**Background**

Small building crews repoint walls, fill joints and place grout with ready-mixed mortar. By hand this is slow, and large pumping machines don't pass through doorways. The crews need a wheeled mortar screw pump: a worker tips mortar in at the top, and the pump presses it through a hose to the wall. We expect to build 300 a year.

The maker is a small machinery shop. It cuts, forms, welds, machines and paints metal. Local suppliers offer castings, forgings, mouldings, heat treatment, plating and standard components.

**Goals**

- Deliver at least 8 L/min at up to 15 bar, with grains up to 3 mm.
- Hold at least 20 L of mortar, with a filling edge no higher than 700 mm.
- Let one worker move it over firm site floors.
- Let the worker release the pressure of a blocked hose from the controls.
- Let the parts that mortar wears or clogs come out on site with ordinary spanners, leaving the drive in place.

**Constraints**

- At most 700 mm wide and 1,250 mm long; at most 140 kg empty.
- Pressure parts bear 30 bar without yielding.
- Fingers can't reach moving parts through the filling opening (ISO 13857). The guard carries a 40 kg bag.
- Hose connection: male G3/4 thread to ISO 228, for the coupling of a 25 mm mortar hose.
- Supply: 380 V, 50 Hz, three-phase, through a 16 A IEC 60309 connector.
- An emergency stop, and no restart by itself after a power cut.
- Used outdoors in rain and abrasive dust, and hosed down daily.

---

**What the brief asks of the machine**

Full, the machine weighs about 215 kg: 125 kg empty, 50 kg of mortar and a 40 kg bag. I rate the pump at 20 bar, above the 15 asked, and check the pressure parts at 30. Grains of 3 mm set the smallest gaps.

**Decisions**

1. **A slow pump with two stages.** A steel rotor with a single helix turns in a rubber stator with a double one, so closed cavities travel forward without valves. Rotor section 40 mm, eccentricity 5 and stator pitch 110 give 4 × 5 × 40 × 110 = 88 mL a turn. At 130 rpm that is 11.4 L/min, which leaves 30% for slip. Driven straight from a 1,430 rpm motor, 8 L/min would need only 5.6 mL a turn; even with the rotor scaled down to 16 mm for that, it would rub the rubber over four times as fast. A stage holds roughly 10 bar, so one stage falls short of 15; the stator is 220 mm long, two pitches. Its slot is 39.4 mm wide, a grip of 0.3 mm a side.

2. **Everything on one level axis.** Outlet, stator, trough, reducer and motor stand in line, 280 mm above the floor. A worm reducer with the motor crosswise would shorten the cart, but 305 mm of motor and its 60 mm shaft reach 365 mm from the pump's axis, and a pump in the middle leaves only 350 on each side. In line, the machine is 1,098 mm long.

3. **One cycloidal stage, 11:1.** A spur pair with a 17-tooth pinion of module 2 needs a 374 mm wheel, whose 187 mm radius would cut through the deck 100 mm below the axis. The cycloidal stage is 185 mm long between its mounting faces. Two discs with 11 lobes orbit, 180° apart, inside 12 pins. Eight sleeved pins take off the slow turning. The 2.2 kW motor gives 14.7 N·m, or 162 N·m at the output before losses; I design for 150.

4. **The auger is also the coupling.** The rotor's axis circles 5 mm off centre, 184 mm from the drive hub's pivot. Even a thin flexible rod of 16 mm, which 150 N·m already shears at 187 MPa, would bend at 3 × 206,000 × 16 × 5 / 184² = 1,460 MPa. Instead, rotor and hub each push a hardened, crowned tang, 17 mm thick, into an 18 mm pocket in the auger's rod. The flats pass torque, the domed tips pass thrust, and the auger tilts 1.6°. No pins or rubber boots sit in the mortar.

5. **Feed more than the pump takes.** The flight is 96 mm across on a 50 mm rod, with 56 mm pitch. It sweeps about 0.27 L a turn, three times the pump's displacement. The trough's bore is 113 mm: 8.5 mm of radial gap, less about 5 of orbit, leaves roughly 3 mm, the size of the largest grain. The last turn runs in closed tube.

6. **Two nuts open the pump.** Two M16 tie rods, 156 mm apart, clamp the stator between two 16 mm flanges. With the outlet off, the stator, rotor and loose inlet ring come off at the front, and the auger follows through a 110 mm opening. A lug on the stator bears on a rod and stops it turning; it belongs at the inlet end, where it hardly bends the rod.

7. **Reverse to release the hose.** A reversing switch runs the pump backwards. The rotor then moves 3 mm onto a 12 mm bar across the outlet port, and both tangs stay engaged. A mortar gauge reading to 60 bar comes with the pump and couples between outlet and hose: without it, the worker would open the coupling not knowing whether the pressure has gone.

8. **Keep mortar out of the reducer.** A wiper and two lip seals run on the hub. Grease pumped between the seals purges forward, and a drain behind them lets leakage fall out. The hub's tang wears in the mortar, so the hub sits greased on its shaft and slides off forward, through the seals. Its M6 set screw stands over the 6 mm drain, where a 3 mm hex key, 3.5 mm across its corners, reaches it; 6 mm further back the housing would cover it. With the plug pulled, the stator out and the grid off, the worker turns the auger by hand until the two line up, and only then draws it out; on the bare tang a spanner would strike the trough. Backed off two turns, or 2 mm, the screw's tip is 18 mm from the axis, clear of the shaft's 17.5, and its outer end 26, below the hub's 27.5. The hub's rear end is tapered, so that it goes back in without cutting the lips.

9. **Hopper and guard.** The mouth is 450 × 340 mm, the foot 176 × 110 and the height 288, which holds 21.8 L; the trough adds about 1.5. The bolted grid has 18 mm slots about 175 mm above the auger; ISO 13857 asks 120 for slots up to 20 mm.

10. **A four-wheeled cart.** A two-wheeled barrow would leave the worker holding part of the load at every move. Two 270 mm foam-tyred wheels and two 100 mm castors carry a closed frame of 50 × 50 × 3 tube. The handle is a U of 26.9 mm pipe, with the control box between its legs.

**How the pieces are made at 300 a year**

- Cart: S235 tube, sawn and jig-welded; folded plate for castor beam and shelf. Spacer tubes stop the foot bolts crushing the frame.
- Trough: cut tube with welded flanges and a folded foot. The reducer's register and the seal seats are bored in one chucking after welding, so that they run true to each other.
- Hopper: 2 mm DC01 sheet, laser-cut, hemmed and welded.
- Auger: 16MnCr5 rod with pressed S235 flights, welded first, then case-hardened.
- Rotor: C45, with the tang induction-hardened and the helix polished and hard-chromed.
- Reducer housings: sand-cast iron, machined on seats and faces, with draft on the cavity walls.
- Discs: 100Cr6, milled, hardened, and ground on bore and faces. Shafts and hub: 42CrMo4.
- Gaskets, wiper and cover seal: die-cut.

**Bought**

- Stator, as a standard wear part.
- IEC 100L foot-and-flange motor.
- Wheels, castors, bearings, lip seals, pins, keys and circlips.
- Breaker, contactor, switches and supply inlet.
- Mortar gauge with couplings for the 25 mm hose, packed with the pump.

**Assembly**

1. Weld and paint the cart; fit wheels and castors.
2. Weld, bore and paint the trough with its hopper.
3. Build the reducer from the output case backwards; add hub and motor.
4. Fit the seals in the trough and bolt the drive on.
5. From the front, insert the auger and inlet ring, then the stator with the rotor screwed into it.
6. Fit and lock the tie rods; fit the outlet and tighten its nuts evenly. Bolt in the grid.
7. Bolt the unit to the cart, fit the box, wire up, check earth and rotation, and test wet.

**Check against the brief**

- 8 L/min at 15 bar: to be tested. Displacement gives 11.4 L/min before slip.
- 3 mm grains: to be tested. The outlet's narrowest bore is 19 mm, but the auger's flight comes within about 3 mm of the trough.
- 20 L and 700 mm: met, 21.8 L in the hopper alone and a rim at about 595 mm. At full flow it needs refilling every two minutes; a larger hopper would feed longer.
- Width and length: met, 568 of 700 and 1,098 of 1,250 mm.
- Mass: met, 125 of 140 kg.
- 30 bar: not shown. Pressure over the whole 89.3 mm recess gives 18.8 kN, or 60 MPa in each rod (157 mm²). Across the outlet flange's port, 9.4 kN × (78 − 19) mm on the two 29 × 16 mm strips beside the recess gives about 225 MPa, close to the yield of S235. The welded cone stiffens it. The front flange is weaker: 9.4 kN × (78 − 36) mm on the two 16 × 16 mm strips beside its 116 mm seat gives about 290 MPa, above yield unless the welded trough takes its share. Tightening the nuts enough to keep the joint closed adds to both. Both flanges must become thicker or of stronger steel and be worked out with that preload; then they and the welds need a proof test.
- Guard: finger distance met, about 175 mm against 120. A 40 kg bag at mid-span gives 400 × 317 / 4 = 31,700 N·mm; even the 16 × 8 mm middle strip alone would see 186 MPa, below the yield of S235: met.
- Hose thread and supply: met, with a male G3/4 thread (26.44 mm, pitch 1.814) and a 380 V three-phase IEC 60309 inlet for 16 A, behind which the motor's breaker is set to 6.3 A at most.
- Emergency stop and restart: met; the contactor drops out and stays out until the start button is pressed.
- Pressure release: met by reversing. The gauge shows the pressure, but nothing limits it. With a blocked hose the pressure climbs until the stator slips or the breaker trips, so hose, coupling and gauge must bear the stator's full pressure. Before release, a mortar-proof pressure switch at the outlet must also stop forward running before 30 bar, run-on included, yet leave reverse free; a test with a new stator and the hose blocked right at its coupling, where pressure climbs fastest, must prove both.
- Removal on site: met for stator, rotor, inlet ring and auger, with two M16 nuts, and for the drive hub, with a 3 mm hex key through the drain: 55 mm across, it follows the auger out through the 110 mm opening. Missed for the wiper and lip seals, which go in from the rear and need the drive off. Before release wiper and seals must move to a carrier, still greased and true to the hub, that spanners free and that draws out forward through the 110 mm opening; changing seals and hub with the drive bolted on must prove it.
- Moving by one worker: to be tested on site floors.
- Rain, dust and hosing: to be tested, above all at the box's cover. Motor, push buttons, cable gland and supply inlet still need a protection class in their orders.
- 300 a year: the processes suit it, with jigs, dies and simple patterns, but the hours per machine must still be worked out against the shop's capacity.

The model doesn't have these changes yet: it still lacks the gauge, the pressure switch, the seal carrier and the stronger flanges.

design.py (build123d, millimetres) builds the pieces and their assembly, and ends with product, the parts list, where each made piece names the folder of its shop programs. Part 1 of 2:

FILE: design.py
"""Wheeled mortar screw pump: motor, 11:1 cycloidal reducer, feed auger and progressive cavity pump on a push cart."""
from math import asin, atan, cos, degrees, hypot, pi, radians, sin, sqrt, tan

from build123d import *


# Cart. x = 0 at the axle; the pump delivers toward -x.
WHEEL_D, WHEEL_W, WHEEL_Y, WHEEL_BORE = 270, 80, 183, 20  # 4.10/3.50-4 wheel; WHEEL_Y: its inner face
AXLE_D, AXLE_SEAT_D, AXLE_SEAT_L, AXLE_THREAD, AXLE_THREAD_L = 25, 19.9, 81, 12, 20
TUBE, TUBE_WALL, TUBE_R = 50, 3, 6
DECK_Z, RAIL_Y = 180, 150
FRONT_X, UPRIGHT_X = (AXLE_D + TUBE) / 2, 555  # middles of the front end tube and of the uprights
FOOT_Y, FOOT_SPAN, FOOT_HOLE = 80, 140, 11  # IEC 100L feet, 160 by 140
SPACER_TUBE_D, SPACER_TUBE_HOLE = 16, 16.2  # the foot bolts clamp on these
BEAM_W, BEAM_L, BEAM_H, BEAM_T = 94, 418, 27, 6
CASTOR_D, CASTOR_TRAIL, CASTOR_HOLES = 100, 30, (50, 74)
PIPE_D, PIPE_WALL = 26.9, 3.2
HANDLE_X, HANDLE_SLOPE, HANDLE_L, HANDLE_R = 297, 59.5, 712, 40  # foot of the leg, degrees, along the leg, bend radius
HANDLE_SUNK, HANDLE_SLOT = 20, (33.3, 27.5)  # its legs are let into the rails
SHELF_T, SHELF_H, GLAND_ROOM = 3, 55, 34

# Stations along the pump's axis
AXIS_Z = DECK_Z + 100  # IEC 100 shaft height
STATOR_X, STATOR_L = -330, 220
FLANGE_T, RECESS_DEPTH = 16, 6
INLET_X = STATOR_X + STATOR_L + FLANGE_T - RECESS_DEPTH  # back of the front flange
CASE_X, CASE_L, GASKET_T, RING_L, ADAPTER_L = 195, 74, 0.5, 34, 76
RING_X = CASE_X + CASE_L + GASKET_T
ADAPTER_X = RING_X + RING_L + GASKET_T
MOTOR_X = ADAPTER_X + ADAPTER_L
BEARER_X = MOTOR_X + 63  # IEC 100 shoulder to foot hole
REAR_X = BEARER_X + FOOT_SPAN  # the rear end tube lies under the motor's rear feet
RAIL_X = (FRONT_X + REAR_X) / 2

# Pump: 4 x 5 x 40 x 110 = 88 mL a turn, 11.4 L/min at 130 rpm
ROTOR_D, ROTOR_E, ROTOR_PITCH, RUBBER_GRIP, CHROME = 40, 5, 55, 0.3, 0.2  # ROTOR_D is over the chrome
ROTOR_NECK_D, ROTOR_NECK_L, ROTOR_COLLAR, ROTOR_LEAD_IN = 29, 12, 2, 11
ROTOR_FLOAT, STOP_W = 3, 12  # in reverse the rotor moves up to a bar across the outlet
STATOR_D, STATOR_WALL, RUBBER_END = 88.9, 4, 1
RECESS_D, PORT_D = 89.3, 66
HATCH_D, HATCH_SEAT, HATCH_PLAY, FUNNEL_L = 110, (116, 10), 0.5, 24  # the auger comes out here, behind the loose inlet ring
ROD_D, ROD_Y, ROD_L, ROD_TAIL, ROD_THREADS, ROD_HOLE = 16, 78, 274, 11, (28, 36), 17.5
EAR_R, FLANGE_R = 18, 74
CONE_D, CONE_L, SPIGOT_L, SPIGOT_BORE, SPIGOT_RELIEF = 80, 48, 25, 19, (23.6, 6)
SPIGOT_D, SPIGOT_PITCH = 26.44, 1.814  # ISO 228 G3/4, for the cam coupling of a 25 mm mortar hose
LUG_T, LUG_W, LUG_GAP = 8, 34, 4  # close to the front flange, so that it hardly bends the rod
# Rotor and hub each push a hardened tang into the auger: its crowned flats pass the torque, and its domed tip the thrust
TANG_D, TANG_T, TANG_L, TANG_LEAD, TANG_ROOT_R = 38, 17, 30, 5, 8.5
CROWN_Z, CROWN_R, DOME_R = 11, 80, 60
POCKET, POCKET_DEPTH, POCKET_LEAD, POCKET_FLOOR_R = (39, 18, 3), 22, 3, 0.5
AUGER_D, AUGER_SPAN = 50, 184  # from crown to crown
FLIGHT_D, FLIGHT_BORE, FLIGHT_T, FLIGHT_PITCH, FLIGHTS = 96, AUGER_D + 0.2, 5, 56, 7  # half a turn each
HUB_D, HUB_L, HUB_BORE_L, HUB_RELIEF, HUB_SCREW = 55, 92, 49, (43, 6), 14  # its screw stands over the seal housing's drain, where a key reaches it
ROTOR_L = STATOR_L + ROTOR_NECK_L + ROTOR_COLLAR + TANG_L
AUGER_X = STATOR_X + ROTOR_L - CROWN_Z
HUB_X = AUGER_X + AUGER_SPAN - CROWN_Z

# Trough and hopper
TROUGH_D, TROUGH_WALL = 121, 4
REAR_FLANGE_D, REAR_FLANGE_T, REAR_PCD, REGISTER_D, REGISTER_L, REGISTER_LEAD = 240, 14, 210, 110, 4, 0.8
HOUSING_L, HOUSING_NOSE, HOUSING_TAIL_D = 31, 15, 118  # between tube and flange, in the tube, through the flange
HOUSING_X = CASE_X - REAR_FLANGE_T - HOUSING_L
SEAL_SEATS, SEAL_W = ((72, -11), (80, 10)), 8  # bore and floor for each lip seal
WIPER_T, WIPER_GRIP = 3, 0.4  # keeps the mortar out of the first seal; grease purges forward past both
GREASE_Z, DRAIN_Z = 7, 24
CLEANOUT_X, CLEANOUT_D, CLEANOUT_L, CLEANOUT_THREAD = -30, 40, 17, (33.25, 2.309)  # ISO 228 G1, flush with the trough's floor
HOPPER_X, HOPPER_T, HOPPER_H = 40, 2, 288
HOPPER_TOP, HOPPER_FOOT_L, HOPPER_RISE = (450, 340), 176, 25  # inside sizes; the walls land 25 above the axis
HOPPER_FOOT_W = 2 * sqrt((TROUGH_D / 2) ** 2 - HOPPER_RISE**2)
SIDE_LEAN = atan((HOPPER_TOP[1] - HOPPER_FOOT_W) / 2 / HOPPER_H)
END_LEAN = atan((HOPPER_TOP[0] - HOPPER_FOOT_L) / 2 / HOPPER_H)
HEM_R, HEM_L, HEM_SETBACK = 1, 8, 10
WINDOW_ENDS, WINDOW_W, WINDOW_BULGE, WINDOW_R = (-66, 84), 100, 10, 10  # a whole turn of the flight runs in the closed tube
GRID_RISE, GRID_T, GRID_GAP, GRID_SLOT, GRID_BAR = 205, 8, 3, 18, 8  # above the hopper's foot
TAB_L, TAB_W, TAB_T, TAB_EDGE = 36, 30, 8, 13
TAB_X = HOPPER_FOOT_L / 2 + (GRID_RISE - TAB_T) * tan(END_LEAN) - TAB_L + TAB_EDGE
SADDLE_T, SADDLE_W, SADDLE_BASE, SADDLE_H = 5, 200, 50, 70

# Reducer
RING_D, RING_BORE, SPIGOT_H, WAIST = 210, 147, 3, (205, 12)
CASE_NECK_D, CASE_FLANGE_T, ADAPTER_NECK_D, ADAPTER_FLANGE_T, MOTOR_FLANGE_T = 160, 15, 156, 16, 18
STUDS, STUD_PCD, STUD_START, GASKET_BORE = 6, 188, 15, 148
PINS, PIN_D, PIN_PCD, THROW, LOBE_PLAY = 12, 16, 150, 3, 0.12  # the lobes grow up to 0.07 in the quench, and are polished, not ground
DISC_T, DISC_GAP, DISC_BORE, THROW_D, COLLAR_D = 13, 2, 55, 30, 40  # for NU1006 bearings
PACK_L = 2 * DISC_T + DISC_GAP
DISC_X = RING_X + (RING_L - PACK_L) / 2
DRIVERS, DRIVER_D, DRIVER_PCD, SLEEVE_D = 8, 12, 90, 17.8
DRIVER_HOLE, SLEEVE_BORE = 18 + 2 * THROW, 12.1
SPACER = (133, 114, 1.5)
MAIN_BEARING, INPUT_BEARING, PILOT_BEARING = (40, 80, 18), (45, 75, 16), (17, 35, 10)  # 6208, 6009, 6003
CASE_BEARINGS, CASE_GROOVE, SHAFT_GROOVE = (12, 39), (83.5, 2.65), (37.5, 1.85)  # DIN 472 80 and DIN 471 40
SHAFT_X, SHAFT_D, SHAFT_END_L, SHAFT_SHOULDER_D, PIN_FLANGE_D, PIN_FLANGE_T = 140, 35, 48, 50, 112, 17
SHAFT_L = DISC_X - 0.5 - SHAFT_X
SHAFT_JOURNAL_END = CASE_X + CASE_BEARINGS[1] + MAIN_BEARING[2] - SHAFT_X
SHAFT_CLIP_Z = CASE_X + CASE_BEARINGS[0] - SHAFT_X
K5, M5, N7, PRESS, SLIP = 0.01, 0.015, 0.02, 0.03, 0.04  # on the diameter: journals, throws, housings, output pins, slip fits
SHIM_T, END_PLAY, PILOT_RELIEF_D = 1.5, 0.5, 27  # the end play lets the gaskets settle
INPUT_X = DISC_X - END_PLAY - SHIM_T - PILOT_BEARING[2]
INPUT_L, INPUT_COLLAR_D, INPUT_SEAL_D, INPUT_SEAT_Z = 115, 52, 68, 2
INPUT_STUB_L, INPUT_COLLAR_END = DISC_X + PACK_L - INPUT_X, ADAPTER_X + INPUT_SEAT_Z - INPUT_X
SOCKET_L, SOCKET_RELIEF = 58, (36, 5)
HUB_KEY, THROW_KEY, MOTOR_KEY = (10, 8, 40, 5), (5, 5, 25, 3), (8, 7, 50, 4)  # DIN 6885: width, height, length, depth in the shaft
PLUG_Z, PLUG_ANGLES = 38, (-90, -20, 30)  # drain, oil level, and filler with breather
PLATE_W, PLATE_T, PLATE_ARC, PLATE_ANGLE = 26, 0.5, 36, 142
MOTOR_FLANGE_D, MOTOR_SPIGOT_D, MOTOR_PCD, MOTOR_SHAFT_D, MOTOR_SHAFT_L = 250, 180, 215, 28, 60  # IEC 100 B5
MOTOR_L, COWL_Z = 305, 222  # frame 100L, from its flange; its fan cowl stands behind the uprights

# Control box: x across the cart, y up and z toward the operator in its own axes
BOX_X, BOX_Z, BOX_W, BOX_H, BOX_D, BOX_T, BOX_LIP = 405, 625, 260, 270, 152, 1.5, 22
BOX_RELIEF, BOX_SIDE_H = 3 * BOX_T, BOX_H - 2 * BOX_T - 1.2
BOX_BOLTS, COVER_SCREWS = (200, 80), (234, 100, 2, 3)
COVER_SIZE, COVER_T, COVER_GAP = (BOX_W + 4, BOX_H + 4), 3, 2  # spacers set the gap
SEAL_INSIDE, SEAL_R, SEAL_T, SEAL_HOLE = (BOX_W - 2 * BOX_LIP, BOX_H - 2 * BOX_LIP), 4, 3, 10
RAIL_AT, BREAKER_Y, BREAKER_D, CONTACTOR_Y = -30, 50, 80, -10
SWITCH_Z, GLAND_AT, GLAND_HOLE = 68, (-65, 24), 20.5  # on the top and the floor
EARTH_AT, COVER_EARTH_AT = (-90, 60), (-70, -60)  # on the far wall and the cover
BUTTONS, DEVICE_HOLE, DEVICE_KEY = ((-45, 70), (20, 70)), 22.5, (3.2, 24.1)  # EN 60947 22 mm devices, with a key recess for those that turn
BEZEL_GASKET, BEZEL_LIFT = (40, 27, 1), 0.8
INLET_AT, INLET_HOLE, INLET_SCREWS, INLET_FLANGE = (50, 55), 52, (60, 60, 2, 2), (75, 75, 6)  # IEC 60309 16 A panel inlet on the far wall

RED, GREY, BLUE, PALE, GREEN = "#b8202a paint", "#74777a paint", "#1c56b4 paint", "#a3b2a8 paint", "#5c7d70 paint"
S235, DC01, CRMO, HARD = "mild steel S235", "steel DC01", "alloy steel 42CrMo4", "bearing steel 100Cr6"
MADE = {  # material, finish
    **{name: (S235, RED) for name in ("Rail", "End tube", "Bearer", "Spacer tube", "Castor beam", "Axle", "Handle", "Upright", "Shelf")},
    **{name: (S235, GREY) for name in ("Trough", "Front flange", "Seal housing", "Rear flange", "Saddle", "Grid tab", "Grid", "Outlet flange", "Outlet cone")},
    **{name: (DC01, GREY) for name in ("Hopper side", "Hopper end")},
    "Auger rod": ("case-hardening steel 16MnCr5", GREY), "Flight": (S235, GREY),
    **{name: ("cast iron", BLUE) for name in ("Output case", "Pin ring", "Motor adapter")},
    **{name: (CRMO, "blackened steel") for name in ("Output shaft", "Input shaft")},
    "Eccentric": (CRMO, "steel"), "Disc": (HARD, "blackened steel"), "Sleeve": (HARD, "steel"),
    **{name: (DC01, PALE) for name in ("Box", "Cover")},
    "Rotor": ("steel C45", "chrome"), "Drive hub": (CRMO, "chrome"), "Tie rod": ("steel C45", "blackened steel"),
    "Gasket": ("card", "#27406e plastic"),  # dull blue paper
    "Disc spacer": (DC01, "steel"), "Rating plate": ("aluminium 5052-H32", "aluminium"), "Cover seal": ("foam", "black rubber"),
    "Inlet ring": (S235, GREY), "Wiper": ("rubber NBR", "black rubber"),
}


def outline(*corners):
    """A closed outline through (x, y) or (x, y, corner radius)."""
    with BuildSketch() as sketch:
        with BuildLine():
            Polyline([corner[:2] for corner in corners], close=True)
        make_face()
        for x, y, *radius in corners:
            if radius:
                fillet(sketch.vertices().sort_by_distance((x, y))[0], radius[0])
    return sketch.sketch


def section(*corners):
    """The half section (r, z) of a round piece."""
    return Plane.XZ * outline(*corners)


def channel(width, height, t, lip=0):
    """The section of a folded U with its web on y = 0, inside radius t, and lips turned in."""
    w = width / 2
    top = [(w, height, 2 * t), (w - lip, height), (w - lip, height - t), (w - t, height - t, t)] if lip else [(w, height), (w - t, height)]
    half = [(w, 0, 2 * t), *top, (w - t, t, t)]
    return outline(*half, *[(-x, *rest) for x, *rest in reversed(half)])


def key_seat(shaft_d, key, z):
    """Where a key lies in its shaft: on the +y side, about z."""
    return Plane((0, shaft_d / 2 - key[3], z), x_dir=(0, 0, 1), z_dir=(0, 1, 0))


def keyway_top(shaft_d, key):
    return shaft_d / 2 + key[1] - key[3] + 0.3


UP = (Align.CENTER, Align.CENTER, Align.MIN)
DOWN = (Align.CENTER, Align.CENTER, Align.MAX)
FROM_AXIS = (Align.CENTER, Align.MIN)


# ---- Cart
def frame_tube(length, mitred, holes):
    with BuildPart() as tube:
        with BuildSketch(Plane.YZ):
            RectangleRounded(TUBE, TUBE, TUBE_R)
            RectangleRounded(TUBE - 2 * TUBE_WALL, TUBE - 2 * TUBE_WALL, TUBE_R - TUBE_WALL, mode=Mode.SUBTRACT)
        extrude(amount=length / 2 + mitred * TUBE, both=True)
        if mitred:
            for way in (1, -1):
                split(bisect_by=Plane((way * length / 2, 0, 0), z_dir=(-way, -1, 0)))
        if holes:
            with GridLocations(2 * FOOT_Y, 0, 2, 1):
                Hole(SPACER_TUBE_HOLE / 2)
    return tube.part


def handle_slot():
    with BuildSketch() as slot, Locations((HANDLE_X - 1 - RAIL_X, 0)):
        SlotOverall(*HANDLE_SLOT)
    return slot.sketch


def make_rail():
    with BuildPart() as rail:
        add(frame_tube(REAR_X - FRONT_X, True, False))
        extrude(handle_slot(), TUBE, both=True, mode=Mode.SUBTRACT)  # through both walls: it fits either side, and drains
    return rail.part


def make_end_tube():
    return frame_tube(2 * RAIL_Y, True, True)


def make_bearer():
    return frame_tube(2 * RAIL_Y - TUBE, False, True)


def make_spacer_tube():
    return ring(SPACER_TUBE_D, FOOT_HOLE, TUBE)


def make_castor_beam():
    with BuildPart() as beam:
        extrude(Plane.XZ * channel(BEAM_W, BEAM_H, BEAM_T), BEAM_L / 2 - 2 * BEAM_T, both=True)
        extrude(Plane.YZ * channel(BEAM_L, BEAM_H, BEAM_T), BEAM_W / 2 - 2 * BEAM_T, both=True)
        with GridLocations(0, 2 * FOOT_Y, 1, 2):
            Hole(FOOT_HOLE / 2)
        with GridLocations(0, 2 * RAIL_Y, 1, 2), GridLocations(*CASTOR_HOLES, 2, 2):
            Hole(3)  # M6
    return beam.part


def make_axle():
    seat, tip = WHEEL_Y + AXLE_SEAT_L, WHEEL_Y + AXLE_SEAT_L + AXLE_THREAD_L
    r, s, m = AXLE_D / 2, AXLE_SEAT_D / 2, AXLE_THREAD / 2
    with BuildPart() as axle:
        revolve(section((0, 0), (r, 0), (r, WHEEL_Y), (s, WHEEL_Y), (s, seat), (m, seat), (m, tip - 1.2), (m - 1.2, tip), (0, tip)), Axis.Z)
        mirror(about=Plane.XY)
    return axle.part


def make_handle():
    with BuildPart() as handle:
        with BuildLine():
            FilletPolyline((-HANDLE_SUNK, -RAIL_Y), (HANDLE_L, -RAIL_Y), (HANDLE_L, RAIL_Y), (-HANDLE_SUNK, RAIL_Y), radius=HANDLE_R)
        with BuildSketch(Plane.YZ.offset(-HANDLE_SUNK)), Locations((-RAIL_Y, 0)):
            Circle(PIPE_D / 2)
            Circle(PIPE_D / 2 - PIPE_WALL, mode=Mode.SUBTRACT)
        sweep()
    return handle.part


UPRIGHT_MEET = (UPRIGHT_X - HANDLE_X) * tan(radians(HANDLE_SLOPE))  # where its axis meets the leg's
UPRIGHT_L, COPE_D = UPRIGHT_MEET - 8, PIPE_D + 0.4


def make_upright():
    with BuildPart() as upright:
        Cylinder(PIPE_D / 2, UPRIGHT_L, align=UP)
        Hole(PIPE_D / 2 - PIPE_WALL)
        with Locations(Location((0, 0, UPRIGHT_MEET), (0, 90 - HANDLE_SLOPE, 0))):
            Cylinder(COPE_D / 2, 200, mode=Mode.SUBTRACT)  # coped to the handle
    return upright.part


SHELF_W, SHELF_L = 2 * RAIL_Y - PIPE_D, BOX_D


def make_shelf():
    with BuildPart() as shelf:
        extrude(Plane.XZ * channel(SHELF_W, SHELF_H, SHELF_T), SHELF_L, dir=(0, 1, 0))
        with Locations((0, BOX_D / 2)), GridLocations(*BOX_BOLTS, 2, 2):
            Hole(3.3)
        with Locations((-GLAND_AT[0], GLAND_AT[1])):
            Hole(GLAND_ROOM / 2)
    return shelf.part


# ---- Trough and hopper
def window():
    (front, rear), y = WINDOW_ENDS, WINDOW_W / 2
    with BuildSketch() as sketch:
        with BuildLine():
            Polyline((rear, y), (front, y), (front, -y), (rear, -y))
            ThreePointArc((rear, -y), (rear + WINDOW_BULGE, 0), (rear, y))
        make_face()
        fillet(sketch.vertices(), WINDOW_R)
    return sketch.sketch


def make_trough():
    with BuildPart() as trough:
        with BuildSketch(Plane.YZ.offset(INLET_X - HOPPER_X)):
            Circle(TROUGH_D / 2)
            Circle(TROUGH_D / 2 - TROUGH_WALL, mode=Mode.SUBTRACT)
        extrude(amount=HOUSING_X - INLET_X)
        extrude(window(), TROUGH_D, dir=(0, 0, 1), mode=Mode.SUBTRACT)
        with Locations((CLEANOUT_X - HOPPER_X, 0)):
            Cylinder(CLEANOUT_D / 2 + 0.2, TROUGH_D, align=DOWN, mode=Mode.SUBTRACT)
    return trough.part


def front_flange_outline():
    turn = asin((FLANGE_R - EAR_R) / ROD_Y)
    corners = [(FLANGE_R * sin(turn), FLANGE_R * cos(turn)), (ROD_Y + EAR_R * sin(turn), EAR_R * cos(turn))]
    with BuildSketch() as sketch:
        Circle(FLANGE_R)
        with GridLocations(2 * ROD_Y, 0, 2, 1):
            Circle(EAR_R)
        half = [*corners, *[(x, -y) for x, y in reversed(corners)]]
        add(outline(*[(-x, y) for x, y in half], *reversed(half)))
    return sketch.sketch


def outlet_flange_outline():
    with BuildSketch() as sketch:
        add(outline((ROD_Y, 0), (0, FLANGE_R - EAR_R), (-ROD_Y, 0), (0, EAR_R - FLANGE_R)))
        offset(amount=EAR_R)
    return sketch.sketch


def outlet_ports():
    with BuildSketch() as ports:
        Circle(PORT_D / 2)
        Rectangle(PORT_D, STOP_W, rotation=90, mode=Mode.SUBTRACT)  # the rotor's stop
        fillet(ports.vertices().filter_by(lambda corner: abs(corner.X) < STOP_W), 3)
    return ports.sketch


def stator_flange(shape, recess, rod_hole):
    with BuildPart() as flange:
        extrude(shape, FLANGE_T, dir=(0, 0, 1))
        with Locations((0, 0, FLANGE_T)):
            Hole(recess[0] / 2, recess[1])
        with GridLocations(2 * ROD_Y, 0, 2, 1):
            Hole(rod_hole / 2)
    return flange.part


def make_front_flange():
    return stator_flange(front_flange_outline() - Circle(HATCH_D / 2), HATCH_SEAT, ROD_D)  # tapped M16


def make_outlet_flange():
    return stator_flange(outlet_flange_outline() - outlet_ports(), (RECESS_D, RECESS_DEPTH), ROD_HOLE)


FUNNEL_R, FUNNEL_COLLAR_R = (HATCH_D - HATCH_PLAY) / 2, (HATCH_SEAT[0] - HATCH_PLAY) / 2
FUNNEL_OUTSIDE = [(FUNNEL_COLLAR_R, 0), (FUNNEL_COLLAR_R, HATCH_SEAT[1]), (FUNNEL_R, HATCH_SEAT[1]), (FUNNEL_R, FUNNEL_L)]
FUNNEL_BORE = [(FUNNEL_R - 1, FUNNEL_L), (PORT_D / 2, RECESS_DEPTH + 2), (PORT_D / 2, RECESS_DEPTH), (RECESS_D / 2, RECESS_DEPTH), (RECESS_D / 2, 0)]


def make_inlet_ring():  # funnels the mortar into the stator, which clamps it in the front flange
    return turned(*FUNNEL_OUTSIDE, *FUNNEL_BORE)


TAIL_HOLE = HOUSING_TAIL_D + 0.6


def make_rear_flange():  # faced after welding, with the seal housing
    with BuildPart() as flange:
        Cylinder(REAR_FLANGE_D / 2, REAR_FLANGE_T, align=UP)
        Hole(TAIL_HOLE / 2)
        with PolarLocations(REAR_PCD / 2, 4, 45):
            Hole(6)  # M12
    return flange.part


HOUSING_END, NOSE_R = HOUSING_L + REAR_FLANGE_T, TROUGH_D / 2 - TROUGH_WALL - 1

HOUSING_OUTSIDE = [(NOSE_R, -HOUSING_NOSE), (NOSE_R, 0), (TROUGH_D / 2, 0), (TROUGH_D / 2, HOUSING_L), (HOUSING_TAIL_D / 2, HOUSING_L), (HOUSING_TAIL_D / 2, HOUSING_END)]
(FRONT_SEAT, FRONT_FLOOR), (REAR_SEAT, REAR_FLOOR) = SEAL_SEATS
REGISTER_FLOOR, SEAL_CLIP_Z = HOUSING_END - REGISTER_L - 1, REAR_FLOOR + SEAL_W

HOUSING_BORE = [(REGISTER_D / 2 + REGISTER_LEAD, HOUSING_END), (REGISTER_D / 2, HOUSING_END - REGISTER_LEAD), (REGISTER_D / 2, REGISTER_FLOOR),
                (REAR_SEAT / 2 + 1, REGISTER_FLOOR), (REAR_SEAT / 2, REGISTER_FLOOR - 3), (REAR_SEAT / 2, REAR_FLOOR), (FRONT_SEAT / 2 + 0.5, REAR_FLOOR),
                (FRONT_SEAT / 2, REAR_FLOOR - 1.5), (FRONT_SEAT / 2, FRONT_FLOOR), (HUB_D / 2 + 1, FRONT_FLOOR), (HUB_D / 2 + 1, -HOUSING_NOSE)]


def make_seal_housing():  # welded to trough and flange first; then the reducer's register and both seats are bored in one chucking
    with BuildPart() as housing:
        revolve(section(*HOUSING_OUTSIDE, *HOUSING_BORE), Axis.Z)
        with Locations((0, 0, SEAL_CLIP_Z)):
            Cylinder(CASE_GROOVE[0] / 2, CASE_GROOVE[1], align=UP, mode=Mode.SUBTRACT)
        with Locations(Plane((TROUGH_D / 2, 0, GREASE_Z), z_dir=(1, 0, 0))):
            CounterBoreHole(2.5, 3, 8, TROUGH_D / 2)  # M6 for the grease nipple
        with Locations(Plane((0, -TROUGH_D / 2, DRAIN_Z), z_dir=(0, -1, 0))):
            Hole(3, TROUGH_D / 2)
    return housing.part


WIPER = (FRONT_SEAT, HUB_D - 2 * WIPER_GRIP, WIPER_T)


def make_wiper():
    return ring(*WIPER)


def hopper_wall(foot, top, lean):
    """A wall whose inner face is z = 0, with its foot on y = 0 and its rim hemmed inward."""
    slant, t = HOPPER_H / cos(lean), HOPPER_T
    with BuildPart() as wall:
        extrude(outline((-foot / 2, 0), (foot / 2, 0), (top / 2, slant), (-top / 2, slant)), t, dir=(0, 0, -1))
        with BuildSketch(Plane.YZ), Locations((slant, HEM_R)):
            Circle(HEM_R + t)
            Circle(HEM_R, mode=Mode.SUBTRACT)
            Rectangle(2 * HEM_L, 2 * HEM_L, align=(Align.MAX, Align.CENTER), mode=Mode.SUBTRACT)
            with Locations((0, HEM_R)):
                Rectangle(HEM_L, t, align=(Align.MAX, Align.MIN))
        extrude(amount=top / 2 - HEM_SETBACK, both=True)
    return wall.part


def make_hopper_side():
    return hopper_wall(HOPPER_FOOT_L + 2 * HOPPER_T, HOPPER_TOP[0] + 2 * HOPPER_T, SIDE_LEAN)


def make_hopper_end():
    with BuildPart() as end:
        add(hopper_wall(HOPPER_FOOT_W - 0.8, HOPPER_TOP[1] - 0.8, END_LEAN))
        with BuildSketch(), Locations((0, (HOPPER_T * sin(END_LEAN) - HOPPER_RISE) / cos(END_LEAN))):
            Ellipse(TROUGH_D / 2, TROUGH_D / 2 / cos(END_LEAN))  # sits on the trough
        extrude(amount=-HOPPER_T, mode=Mode.SUBTRACT)
    return end.part


def make_grid():
    length = HOPPER_FOOT_L + 2 * (GRID_RISE * tan(END_LEAN) - GRID_GAP)
    width = HOPPER_FOOT_W + 2 * (GRID_RISE * tan(SIDE_LEAN) - GRID_GAP)
    with BuildPart() as grid:
        with BuildSketch():
            RectangleRounded(length, width, 5)
            with GridLocations(GRID_SLOT + GRID_BAR, width / 2 - GRID_BAR, 11, 2):
                SlotOverall(width / 2 - 3 * GRID_BAR, GRID_SLOT, rotation=90, mode=Mode.SUBTRACT)
            with GridLocations(12 * (GRID_SLOT + GRID_BAR), width / 2 + GRID_BAR, 2, 2):
                SlotOverall(width / 2 - 5 * GRID_BAR, GRID_SLOT, rotation=90, mode=Mode.SUBTRACT)
            with GridLocations(2 * TAB_X, 0, 2, 1):
                Circle(4.5, mode=Mode.SUBTRACT)
        extrude(amount=GRID_T)
    return grid.part


def tab_outline():
    return outline((TAB_L - TAB_EDGE, -TAB_W / 2), (TAB_L - TAB_EDGE, TAB_W / 2), (-TAB_EDGE, TAB_W / 2, 6), (-TAB_EDGE, -TAB_W / 2, 6))


def make_grid_tab():
    with BuildPart() as tab:
        extrude(tab_outline(), TAB_T, dir=(0, 0, 1))
        Hole(4)  # M8
    return tab.part


def make_saddle():
    t, back = SADDLE_T, SADDLE_BASE / 2 + SADDLE_T
    with BuildPart() as saddle:
        with BuildSketch(Plane.XZ):
            add(outline((back - SADDLE_BASE, 0), (back, 0, 2 * t), (back, SADDLE_H), (back - t, SADDLE_H), (back - t, t, t), (back - SADDLE_BASE, t)))
        extrude(amount=SADDLE_W / 2, both=True)
        with BuildSketch(Plane.YZ):
            with Locations((0, AXIS_Z - DECK_Z)):
                Circle(TROUGH_D / 2)
            for way in (1, -1):
                add(outline((way * SADDLE_W / 2, SADDLE_H / 2), (way * SADDLE_W / 2, SADDLE_H), (way * (SADDLE_W - SADDLE_H) / 2, SADDLE_H)))
        extrude(amount=back, mode=Mode.SUBTRACT)
        with GridLocations(0, 2 * FOOT_Y, 1, 2):
            Hole(FOOT_HOLE / 2)
    return saddle.part


# ---- Pump
CONE_OUTSIDE = [(CONE_D / 2, 0), (CONE_D / 2, 8), (SPIGOT_D / 2, CONE_L), (SPIGOT_RELIEF[0] / 2, CONE_L), (SPIGOT_RELIEF[0] / 2, CONE_L + SPIGOT_RELIEF[1]),
                (SPIGOT_D / 2, CONE_L + SPIGOT_RELIEF[1]), (SPIGOT_D / 2, CONE_L + SPIGOT_L - 1.4), (SPIGOT_D / 2 - 1.4, CONE_L + SPIGOT_L)]
CONE_BORE = [(SPIGOT_BORE / 2, CONE_L + SPIGOT_L), (SPIGOT_BORE / 2, CONE_L - 6), (PORT_D / 2, 0)]


def make_outlet_cone():
    with BuildPart() as cone:
        revolve(section(*CONE_OUTSIDE, *CONE_BORE), Axis.Z)
    return cone.part


def make_tie_rod():
    with BuildPart() as rod:
        Cylinder(ROD_D / 2, ROD_L, align=UP)
        chamfer(rod.edges().filter_by(GeomType.CIRCLE), 1.5)
    return rod.part


def sag(radius, off):
    return radius - sqrt(radius**2 - off**2)


DOME_EDGE = (TANG_D / 2 - 3, sag(DOME_R, TANG_D / 2 - 3))
TANG_SIDE = [DOME_EDGE, (TANG_D / 2, DOME_EDGE[1] + 3), (TANG_D / 2, TANG_L)]


def tang_waste():
    """What comes off one side of a round end: x from its tip, y from its axis."""
    start, end = [(x, TANG_T / 2 - sag(CROWN_R, x - CROWN_Z)) for x in (TANG_LEAD, TANG_L)]
    with BuildSketch() as waste:
        with BuildLine():
            ThreePointArc(start, (CROWN_Z, TANG_T / 2), end)
            Polyline(end, (TANG_L, TANG_D), (-TANG_T, TANG_D), (-TANG_T, 0), (start[0] - start[1], 0), start)
        make_face()
        fillet(waste.vertices().sort_by_distance(end)[0], TANG_ROOT_R)
    return waste.sketch


def tang():
    """It stands on its tip, with its flats toward y."""
    with BuildPart() as part:
        with BuildSketch(Plane.XZ):
            with BuildLine():
                RadiusArc((0, 0), DOME_EDGE, -DOME_R)
                Polyline(*TANG_SIDE, (0, TANG_L), (0, 0))
            make_face()
        revolve(axis=Axis.Z)
        for way in (1, -1):
            extrude(Plane((0, 0, 0), x_dir=(0, 0, 1), z_dir=(way, 0, 0)) * tang_waste(), TANG_D, both=True, mode=Mode.SUBTRACT)
    return part.part


ROTOR_CORE_D = ROTOR_D - 2 * CHROME
ROTOR_NOSE = [(ROTOR_D / 2 + ROTOR_E + 0.5 - ROTOR_LEAD_IN, ROTOR_FLOAT), (ROTOR_D / 2 + ROTOR_E + 0.5, ROTOR_FLOAT + ROTOR_LEAD_IN)]


def make_rotor():  # before its chrome
    with BuildPart() as rotor:
        with BuildSketch(mode=Mode.PRIVATE) as circle, Locations((ROTOR_E, 0)):
            Circle(ROTOR_CORE_D / 2)
        add(Solid.extrude_linear_with_rotation(circle.face(), (0, 0, 0), (0, 0, STATOR_L), 360 * STATOR_L / ROTOR_PITCH))
        revolve(section((0, -1), (0, ROTOR_FLOAT), *ROTOR_NOSE, (ROTOR_NOSE[1][0], -1)), Axis.Z, mode=Mode.SUBTRACT)  # leads it into the rubber
        with Locations((0, 0, STATOR_L)):
            Cylinder(ROTOR_NECK_D / 2, ROTOR_NECK_L, align=UP)
        with Locations((0, 0, STATOR_L + ROTOR_NECK_L)):
            Cylinder(TANG_D / 2, ROTOR_COLLAR, align=UP)
        with Locations(Location((0, 0, ROTOR_L), (180, 0, 0))):
            add(tang())
    return rotor.part


AUGER_ENDS = (CROWN_Z - POCKET_DEPTH, AUGER_SPAN + POCKET_DEPTH - CROWN_Z)


def make_auger_rod():  # the same at both ends
    with BuildPart() as rod:
        with Locations((0, 0, AUGER_ENDS[0])):
            Cylinder(AUGER_D / 2, AUGER_ENDS[1] - AUGER_ENDS[0], align=UP)
        with BuildSketch(*[Plane.XY.offset(z) for z in AUGER_ENDS]):
            RectangleRounded(*POCKET)
        extrude(amount=POCKET_DEPTH, both=True, mode=Mode.SUBTRACT)
        fillet(rod.faces().filter_by(Plane.XY).sort_by(Axis.Z)[1:3].edges(), POCKET_FLOOR_R)
        chamfer([edge for end in rod.faces().filter_by(Plane.XY) for mouth in end.inner_wires() for edge in mouth.edges()], POCKET_LEAD)
    return rod.part


def half_turn(bore, outside, t):
    with BuildPart() as part:
        with BuildLine():
            Helix(FLIGHT_PITCH, FLIGHT_PITCH / 2, (bore + outside) / 4)
        with BuildSketch(Plane.XZ), Locations(((bore + outside) / 4, 0)):
            Rectangle((outside - bore) / 2, t)
        sweep(is_frenet=True)
    return part.part


def make_flight():  # a cut half ring, pressed to its pitch
    return half_turn(FLIGHT_BORE, FLIGHT_D, FLIGHT_T)


HUB_OUTSIDE = [(HUB_D / 2 - 1.5, TANG_L), (HUB_D / 2, TANG_L + 4), (HUB_D / 2, HUB_L - 5), (HUB_D / 2 - 2, HUB_L)]  # tapered at both ends for the seals


def make_drive_hub():
    with BuildPart() as hub:
        revolve(section((0, TANG_L), *HUB_OUTSIDE, (0, HUB_L)), Axis.Z)
        add(tang())
        with BuildSketch(Plane.XY.offset(HUB_L)):
            Circle(SHAFT_D / 2)
            Rectangle(HUB_KEY[0], keyway_top(SHAFT_D, HUB_KEY), align=FROM_AXIS)
        extrude(amount=-HUB_BORE_L, mode=Mode.SUBTRACT)
        with Locations((0, 0, HUB_L)):
            CounterSinkHole(SHAFT_D / 2, SHAFT_D / 2 + 0.5, 1, 90)
        with Locations((0, 0, HUB_L - HUB_BORE_L)):
            Cylinder(HUB_RELIEF[0] / 2, HUB_RELIEF[1], align=DOWN, mode=Mode.SUBTRACT)  # chip room
        with Locations(Plane((0, -HUB_D / 2, HUB_L - HUB_SCREW), z_dir=(0, -1, 0))):
            CounterSinkHole(3, 4, HUB_D / 2, 90)  # M6; the seals' lips pass over it
    return hub.part


# ---- Reducer
SPIGOT_R, CAVITY_R = RING_BORE / 2 - 0.03, 66
REGISTER_R = (REGISTER_D - 0.06) / 2
MAIN_SEAT_R, INPUT_SEAT_R, PILOT_SEAT_R = [(bearing[1] - N7) / 2 for bearing in (MAIN_BEARING, INPUT_BEARING, PILOT_BEARING)]
CASE_SEAT_R = REAR_PCD / 2 - 14  # the flange is faced down to here for the bolt heads
CASE_NECK = [(REAR_FLANGE_D / 2, CASE_FLANGE_T), (CASE_SEAT_R, CASE_FLANGE_T), (CASE_SEAT_R, CASE_FLANGE_T + 3), (CASE_NECK_D / 2, CASE_FLANGE_T + 3.5, 4),
             (CASE_NECK_D / 2, CASE_L - CASE_FLANGE_T - 1.5, 4), (RING_D / 2, CASE_L - CASE_FLANGE_T)]
CASE_BOSS_END = CASE_BEARINGS[1] + MAIN_BEARING[2]
CASE_CAVITY = [(CAVITY_R, CASE_L + SPIGOT_H), (CAVITY_R - 1, 18, 6), (51, 18, 6), (50, CASE_BOSS_END)]
CASE_GROOVES = (CASE_BEARINGS[0] + MAIN_BEARING[2], CASE_BEARINGS[1] - CASE_GROOVE[1])
PLUGS = [Rot(0, 0, angle) * Plane((CASE_NECK_D / 2, 0, PLUG_Z), z_dir=(1, 0, 0)).location for angle in PLUG_ANGLES]


def make_output_case():
    bore = MAIN_SEAT_R
    with BuildPart() as case:
        revolve(section((bore, 2 - REGISTER_L), (bore + 0.7, -REGISTER_L), (REGISTER_R, -REGISTER_L), (REGISTER_R, 0), (REAR_FLANGE_D / 2, 0), *CASE_NECK,
                        (RING_D / 2, CASE_L), (SPIGOT_R, CASE_L), (SPIGOT_R, CASE_L + SPIGOT_H), *CASE_CAVITY, (bore, CASE_BOSS_END)), Axis.Z)
        with Locations(*[(0, 0, z) for z in CASE_GROOVES]):
            Cylinder(CASE_GROOVE[0] / 2, CASE_GROOVE[1], align=UP, mode=Mode.SUBTRACT)
        with PolarLocations(REAR_PCD / 2, 4, 45):
            Cylinder(6.75, PLUG_Z, align=UP, mode=Mode.SUBTRACT)
        with Locations((0, 0, CASE_L)), PolarLocations(STUD_PCD / 2, STUDS, STUD_START):
            Hole(4, PLUG_Z)  # M8
        with Locations(*PLUGS):
            Hole(5, 22)  # M10 x 1
    return case.part


def make_pin_ring():
    near, far = (RING_L - WAIST[1]) / 2, (RING_L + WAIST[1]) / 2
    with BuildPart() as ring:
        revolve(section((RING_BORE / 2, 0), (RING_D / 2, 0), (RING_D / 2, near), (WAIST[0] / 2, near), (WAIST[0] / 2, far), (RING_D / 2, far), (RING_D / 2, RING_L), (RING_BORE / 2, RING_L)), Axis.Z)
        with PolarLocations(PIN_PCD / 2, PINS):
            Hole((PIN_D + SLIP) / 2)
        with PolarLocations(STUD_PCD / 2, STUDS, STUD_START):
            Hole(4.5)
    return ring.part


ADAPTER_BACK = ADAPTER_L - MOTOR_FLANGE_T
ADAPTER_NECK = [(RING_D / 2, ADAPTER_FLANGE_T), (ADAPTER_NECK_D / 2 + 6, ADAPTER_FLANGE_T), (ADAPTER_NECK_D / 2 + 6, ADAPTER_FLANGE_T + 2.5), (ADAPTER_NECK_D / 2, ADAPTER_FLANGE_T + 3, 4),
                (ADAPTER_NECK_D / 2 + 8, ADAPTER_BACK - 2, 8), (MOTOR_FLANGE_D / 2, ADAPTER_BACK)]
ADAPTER_RECESS, ADAPTER_BOSS_END, INPUT_SHOULDER_Z = ADAPTER_L - 5, 36, INPUT_SEAT_Z + INPUT_BEARING[2]
ADAPTER_CAVITY = [(74, ADAPTER_RECESS), (64, 16, 6), (48, 16, 6), (46, ADAPTER_BOSS_END)]


def make_motor_adapter():
    with BuildPart() as adapter:
        revolve(section((INPUT_SEAT_R, -SPIGOT_H), (SPIGOT_R, -SPIGOT_H), (SPIGOT_R, 0), (RING_D / 2, 0), *ADAPTER_NECK, (MOTOR_FLANGE_D / 2, ADAPTER_L),
                        (MOTOR_SPIGOT_D / 2, ADAPTER_L), (MOTOR_SPIGOT_D / 2, ADAPTER_RECESS), *ADAPTER_CAVITY, (INPUT_SEAL_D / 2, ADAPTER_BOSS_END),
                        (INPUT_SEAL_D / 2, INPUT_SHOULDER_Z), (INPUT_SEAT_R, INPUT_SHOULDER_Z)), Axis.Z)
        with PolarLocations(STUD_PCD / 2, STUDS, STUD_START):
            Cylinder(4.5, ADAPTER_FLANGE_T, align=UP, mode=Mode.SUBTRACT)
        with Locations((0, 0, ADAPTER_L)), PolarLocations(MOTOR_PCD / 2, 4, 45):
            Hole(6, 30)  # M12
    return adapter.part


def make_gasket():  # oil-proof gasket paper
    with BuildPart() as gasket:
        Cylinder(RING_D / 2, GASKET_T, align=UP)
        Hole(GASKET_BORE / 2)
        with PolarLocations(STUD_PCD / 2, STUDS, STUD_START):
            Hole(4.5)
    return gasket.part


def lobe_point(turn, inset):
    """The path of a ring pin's centre as a disc sees it, set in by inset; turn in radians."""
    r = PIN_PCD / 2
    nx, ny = r * cos(turn) - THROW * PINS * cos(PINS * turn), r * sin(turn) - THROW * PINS * sin(PINS * turn)
    k = inset / hypot(nx, ny)
    return r * cos(turn) - THROW * cos(PINS * turn) - k * nx, r * sin(turn) - THROW * sin(PINS * turn) - k * ny


def make_disc():
    steps = 20 * (PINS - 1)
    with BuildPart() as disc:
        with BuildSketch():
            with BuildLine():
                Spline([lobe_point(2 * pi * k / steps, PIN_D / 2 + LOBE_PLAY) for k in range(steps)], periodic=True)
            make_face()
        extrude(amount=DISC_T, dir=(0, 0, 1))
        Hole((DISC_BORE - N7) / 2)
        with PolarLocations(DRIVER_PCD / 2, DRIVERS):
            Hole(DRIVER_HOLE / 2)
    return disc.part


def ring(outside, bore, length):
    with BuildPart() as part:
        Cylinder(outside / 2, length, align=UP)
        Hole(bore / 2)
    return part.part


def make_disc_spacer():
    return ring(*SPACER)


def make_sleeve():
    return ring(SLEEVE_D, SLEEVE_BORE, PACK_L)


def make_eccentric():
    with BuildPart() as eccentric:
        with Locations((0, 0, DISC_T)):
            Cylinder(COLLAR_D / 2, DISC_GAP, align=UP)
        with Locations((THROW, 0, 0), (-THROW, 0, DISC_T + DISC_GAP)):
            Cylinder((THROW_D + M5) / 2, DISC_T, align=UP)
        with BuildSketch():
            Circle(PILOT_BEARING[0] / 2)
            Rectangle(THROW_KEY[0], keyway_top(PILOT_BEARING[0], THROW_KEY), align=FROM_AXIS)
        extrude(amount=PACK_L, mode=Mode.SUBTRACT)
    return eccentric.part


PILOT_FLOOR = INPUT_X - SHAFT_X
END_R, JOURNAL_R, SOCKET_R = (SHAFT_D - SLIP) / 2, (MAIN_BEARING[0] + K5) / 2, (INPUT_BEARING[0] + K5) / 2
SHAFT_OUTSIDE = [(SHAFT_D / 2 - 1, 0), (END_R, 1), (END_R, SHAFT_END_L), (JOURNAL_R - 0.6, SHAFT_END_L), (JOURNAL_R, SHAFT_END_L + 2),
                 (JOURNAL_R, SHAFT_JOURNAL_END), (SHAFT_SHOULDER_D / 2, SHAFT_JOURNAL_END), (SHAFT_SHOULDER_D / 2, SHAFT_L - PIN_FLANGE_T),
                 (PIN_FLANGE_D / 2, SHAFT_L - PIN_FLANGE_T), (PIN_FLANGE_D / 2, SHAFT_L)]
SHAFT_POCKET = [(PILOT_SEAT_R, SHAFT_L), (PILOT_SEAT_R, PILOT_FLOOR), (PILOT_RELIEF_D / 2, PILOT_FLOOR), (PILOT_RELIEF_D / 2, PILOT_FLOOR - 2)]
HUB_KEY_SEAT = key_seat(SHAFT_D, HUB_KEY, SHAFT_END_L / 2)
DIMPLE_R, DIMPLE_D = 16, 7


def make_output_shaft():
    with BuildPart() as shaft:
        revolve(section((0, 0), *SHAFT_OUTSIDE, *SHAFT_POCKET, (0, PILOT_FLOOR - 2)), Axis.Z)
        with Locations((0, 0, SHAFT_CLIP_Z - SHAFT_GROOVE[1])):
            add(ring(SHAFT_SHOULDER_D, *SHAFT_GROOVE), mode=Mode.SUBTRACT)
        with BuildSketch(HUB_KEY_SEAT):
            SlotOverall(HUB_KEY[2], HUB_KEY[0])
        extrude(amount=HUB_KEY[1], mode=Mode.SUBTRACT)
        with BuildSketch(Plane((0, -DIMPLE_R, SHAFT_END_L - HUB_SCREW), z_dir=(0, -1, 0))):
            Circle(DIMPLE_D / 2)  # for the hub's set screw
        extrude(amount=5, mode=Mode.SUBTRACT)
        with PolarLocations(DRIVER_PCD / 2, DRIVERS):
            Hole(DRIVER_D / 2)
    return shaft.part


STUB_R = (PILOT_BEARING[0] - SLIP) / 2

INPUT_OUTSIDE = [(STUB_R - 0.5, 0), (STUB_R, 0.5), (STUB_R, INPUT_STUB_L), (12, INPUT_STUB_L), (12, INPUT_STUB_L + 2),
                 (INPUT_COLLAR_D / 2, INPUT_STUB_L + 2), (INPUT_COLLAR_D / 2, INPUT_COLLAR_END), (SOCKET_R, INPUT_COLLAR_END), (SOCKET_R, INPUT_L - 3), (SOCKET_R - 1, INPUT_L)]
THROW_KEY_SEAT = key_seat(PILOT_BEARING[0], THROW_KEY, INPUT_STUB_L - PACK_L / 2 - 0.5)


def make_input_shaft():
    with BuildPart() as shaft:
        revolve(section((0, 0), *INPUT_OUTSIDE, (0, INPUT_L)), Axis.Z)
        with BuildSketch(Plane.XY.offset(INPUT_L)):
            Circle((MOTOR_SHAFT_D + SLIP) / 2)
            Rectangle(MOTOR_KEY[0], keyway_top(MOTOR_SHAFT_D, MOTOR_KEY), align=FROM_AXIS)
        extrude(amount=-SOCKET_L, mode=Mode.SUBTRACT)
        with Locations((0, 0, INPUT_L - SOCKET_L)):
            Cylinder(SOCKET_RELIEF[0] / 2, SOCKET_RELIEF[1], align=DOWN, mode=Mode.SUBTRACT)  # chip room
        with BuildSketch(THROW_KEY_SEAT):
            SlotOverall(THROW_KEY[2], THROW_KEY[0])
        extrude(amount=THROW_KEY[1], mode=Mode.SUBTRACT)
    return shaft.part


def make_rating_plate():
    with BuildPart() as plate:
        with BuildSketch(Plane.XZ), Locations((CASE_NECK_D / 2, 0)):
            Rectangle(PLATE_T, PLATE_W, align=(Align.MIN, Align.CENTER))
        revolve(axis=Axis.Z, revolution_arc=PLATE_ARC)
    return plate.part


# ---- Control box
def keyed_hole():
    with BuildSketch() as hole:
        Circle(DEVICE_HOLE / 2)
        Rectangle(DEVICE_KEY[0], DEVICE_KEY[1] - DEVICE_HOLE / 2, align=FROM_AXIS)
    return hole.sketch


def inlet_holes():
    with BuildSketch() as holes:
        Circle(INLET_HOLE / 2)
        with GridLocations(*INLET_SCREWS):
            Circle(2.75)
    return holes.sketch


SWITCH_PLACE, INLET_PLACE = Location((0, BOX_H / 2, SWITCH_Z), (-90, 0, 0)), Location((BOX_W / 2, *INLET_AT), (0, 90, 0))


def make_box():  # its corner seams and reliefs are welded shut, and drawn open
    t, edge = BOX_T, 2 * BOX_T
    with BuildPart() as box:
        extrude(Plane.XZ * channel(BOX_W, BOX_D, t, BOX_LIP), BOX_SIDE_H / 2, both=True)
        with GridLocations(0, BOX_H, 1, 2):
            Box(BOX_W, 2 * edge, BOX_RELIEF, align=UP, mode=Mode.SUBTRACT)  # corner reliefs
        extrude(Plane.YZ * channel(BOX_H, BOX_D, t), BOX_W / 2 - edge, both=True)
        with Locations((0, 0, BOX_RELIEF)), GridLocations(0, BOX_H - t, 1, 2):  # top and floor reach over the sides
            Box(BOX_W, t, BOX_D - BOX_RELIEF, align=UP)
        with Locations((0, 0, BOX_D)), GridLocations(*COVER_SCREWS):
            Hole(3.2, t)  # M5 clinch nuts
        with BuildSketch(Plane.XZ.offset(BOX_H / 2)):
            with Locations((0, BOX_D / 2)), GridLocations(*BOX_BOLTS, 2, 2):
                Circle(3.3)
            with Locations(GLAND_AT):
                Circle(GLAND_HOLE / 2)
        extrude(amount=-t, mode=Mode.SUBTRACT)
        for holes in (SWITCH_PLACE * keyed_hole(), INLET_PLACE * inlet_holes()):
            extrude(holes, t, both=True, mode=Mode.SUBTRACT)
        with Locations(Plane((BOX_W / 2, *EARTH_AT), z_dir=(1, 0, 0))):
            Hole(3, t)
    return box.part


def make_cover():
    with BuildPart() as cover:
        with BuildSketch():
            RectangleRounded(*COVER_SIZE, SEAL_R)
            with GridLocations(*COVER_SCREWS):
                Circle(2.75, mode=Mode.SUBTRACT)
            with Locations(*BUTTONS):
                Circle(DEVICE_HOLE / 2, mode=Mode.SUBTRACT)
            add(Pos(BREAKER_Y, RAIL_AT) * keyed_hole(), mode=Mode.SUBTRACT)
            with Locations(COVER_EARTH_AT):
                Circle(3, mode=Mode.SUBTRACT)
        extrude(amount=COVER_T)
    return cover.part


def make_cover_seal():
    with BuildPart() as seal:
        with BuildSketch():
            RectangleRounded(*COVER_SIZE, SEAL_R)
            RectangleRounded(*SEAL_INSIDE, SEAL_R, mode=Mode.SUBTRACT)
            with GridLocations(*COVER_SCREWS):
                Circle(SEAL_HOLE / 2, mode=Mode.SUBTRACT)
        extrude(amount=SEAL_T)
    return seal.part


# ---- Bought parts
HEX = {5: (8, 3.5, 4.7), 6: (10, 4, 5.2), 8: (13, 5.3, 6.8), 10: (16, 6.4, 8.4), 12: (18, 7.5, 10.8), 16: (24, 10, 14.8)}  # flats, head, nut


def hexagon(flats, height, bore=0, shank=None):
    with BuildPart() as part:
        with BuildSketch():
            RegularPolygon(flats / 2, 6, major_radius=False)
        extrude(amount=height)
        if bore:
            Hole(bore / 2)
        if shank:
            Cylinder(shank[0] / 2, shank[1], align=DOWN)
    return part.part


def make_bolt(d, length):
    return hexagon(*HEX[d][:2], shank=(d, length))


def make_nut(d):
    return hexagon(HEX[d][0], HEX[d][2], d)


def make_lock_nut(d):
    with BuildPart() as nut:
        add(make_nut(d))
        add(ring(1.35 * d, d, HEX[d][2] + 0.3 * d))
    return nut.part


def make_round_screw(d, length, head_d, head_h, socket):
    with BuildPart() as screw:
        Cylinder(d / 2, length, align=DOWN)
        if head_h:
            Cylinder(head_d / 2, head_h, align=UP)
        with Locations((0, 0, head_h - 0.55 * d)):
            add(hexagon(socket, 0.55 * d), mode=Mode.SUBTRACT)
    return screw.part


def turned(*corners):
    with BuildPart() as part:
        revolve(section(*corners), Axis.Z)
    return part.part


def make_pin(d, length):
    return turned((0, 0), (d / 2, 0), (d / 2, length), (0, length))


def make_stud(d, length):
    return turned((0, 0), (d / 2, 0), (d / 2, -length), (0, -length))


def make_bearing(bore, outside, width):
    race = bore + 0.32 * (outside - bore)
    inner, outer = ring(race, bore, width), ring(outside, race + 0.4, width)
    rims = lambda part, k: part.edges().filter_by(GeomType.CIRCLE).group_by(SortBy.RADIUS)[k]
    return chamfer(rims(inner, 0), 0.3), chamfer(rims(outer, -1), 0.3)


def make_lip_seal(bore, outside, width):
    r, o = bore / 2, outside / 2
    return turned((r, 0), (r + 2, 0), (r + 3, width - 2), (o - 2, width - 2), (o - 2, 0), (o, 0), (o, width), (r + 1, width), (r, 3))


def make_circlip(outside, bore, t):
    with BuildPart() as clip:
        add(ring(outside, bore, t))
        Box(outside, 8, t, align=(Align.MIN, Align.CENTER, Align.MIN), mode=Mode.SUBTRACT)
    return clip.part


def make_key(key):
    with BuildPart() as part:
        with BuildSketch():
            SlotOverall(key[2], key[0])
        extrude(amount=key[1])
    return part.part


def make_stator_shell():
    with BuildPart() as shell:
        with BuildSketch(Plane.XY.offset(STATOR_L - RECESS_DEPTH - LUG_GAP - LUG_T)):  # its lug bears on the far tie rod
            with Locations((ROD_Y / 2, 0)):
                SlotCenterToCenter(ROD_Y, LUG_W)
            with Locations((ROD_Y, 0)):
                Circle(ROD_D / 2 + 0.5, mode=Mode.SUBTRACT)
        extrude(amount=LUG_T)
        Cylinder(STATOR_D / 2, STATOR_L, align=UP)
        Hole(STATOR_D / 2 - STATOR_WALL)
    return shell.part


def make_stator_lining():
    """Its bore is a slot that makes one turn in two of the rotor's pitches; its ends are squeezed until the flanges meet the shell."""
    length = STATOR_L + 2 * ROTOR_PITCH
    with BuildPart() as lining:
        with Locations((0, 0, -RUBBER_END)):
            Cylinder(STATOR_D / 2 - STATOR_WALL, STATOR_L + 2 * RUBBER_END, align=UP)
        with BuildSketch(Plane.XY.offset(-ROTOR_PITCH), mode=Mode.PRIVATE) as slot:
            SlotCenterToCenter(4 * ROTOR_E, ROTOR_D - 2 * RUBBER_GRIP)
        add(Solid.extrude_linear_with_rotation(slot.sketch.face(), (0, 0, 0), (0, 0, length), 180 * length / ROTOR_PITCH), mode=Mode.SUBTRACT)
    return lining.part


def make_tyre():
    r, w = WHEEL_D / 2, WHEEL_W / 2
    with BuildPart() as tyre:
        revolve(section((60, -28), (67, -28), (88, -w, 30), (r, -w, 28), (r, w, 28), (88, w, 30), (67, 28), (60, 28)), Axis.Z)
        for z in (-12, 0, 12):
            with Locations((0, 0, z - 1.5)):
                add(ring(WHEEL_D + 2, WHEEL_D - 6, 3), mode=Mode.SUBTRACT)
        with BuildPart(mode=Mode.SUBTRACT):
            for way in (1, -1):
                with PolarLocations(r - 8, 48), Locations(Location((0, 0, way * (w - 8)), (0, -way * 45, 0))):
                    Box(8, 4, 34)
    return tyre.part


def make_rim():
    w = WHEEL_W / 2
    with BuildPart() as rim:
        revolve(section((WHEEL_BORE / 2, 0), (60, 0), (60, 28), (67, 28), (67, 31), (57, 31, 4), (52, 9, 5), (21, 9, 4), (21, w), (WHEEL_BORE / 2, w)), Axis.Z)
        mirror(about=Plane.XY)
        with PolarLocations(38, 4):
            Hole(4)
    return rim.part


def make_rim_bolt():
    with BuildPart() as bolt:
        add(make_bolt(8, 26))
        with Locations((0, 0, -18 - HEX[8][2])):
            add(make_nut(8))
    return bolt.part


CASTOR_H, CASTOR_PLATE_T = DECK_Z - TUBE - BEAM_T, 4


def make_castor_plate():
    with BuildPart() as plate:
        with BuildSketch():
            RectangleRounded(CASTOR_HOLES[0] + 18, CASTOR_HOLES[1] + 18, 6)
            with GridLocations(*CASTOR_HOLES, 2, 2):
                Circle(3.3, mode=Mode.SUBTRACT)
        extrude(amount=-CASTOR_PLATE_T)
        revolve(section((0, 0), (28, 0), (28, -11), (6, -11), (6, -18), (14, -18), (14, -21), (0, -21)), Axis.Z)
    return plate.part
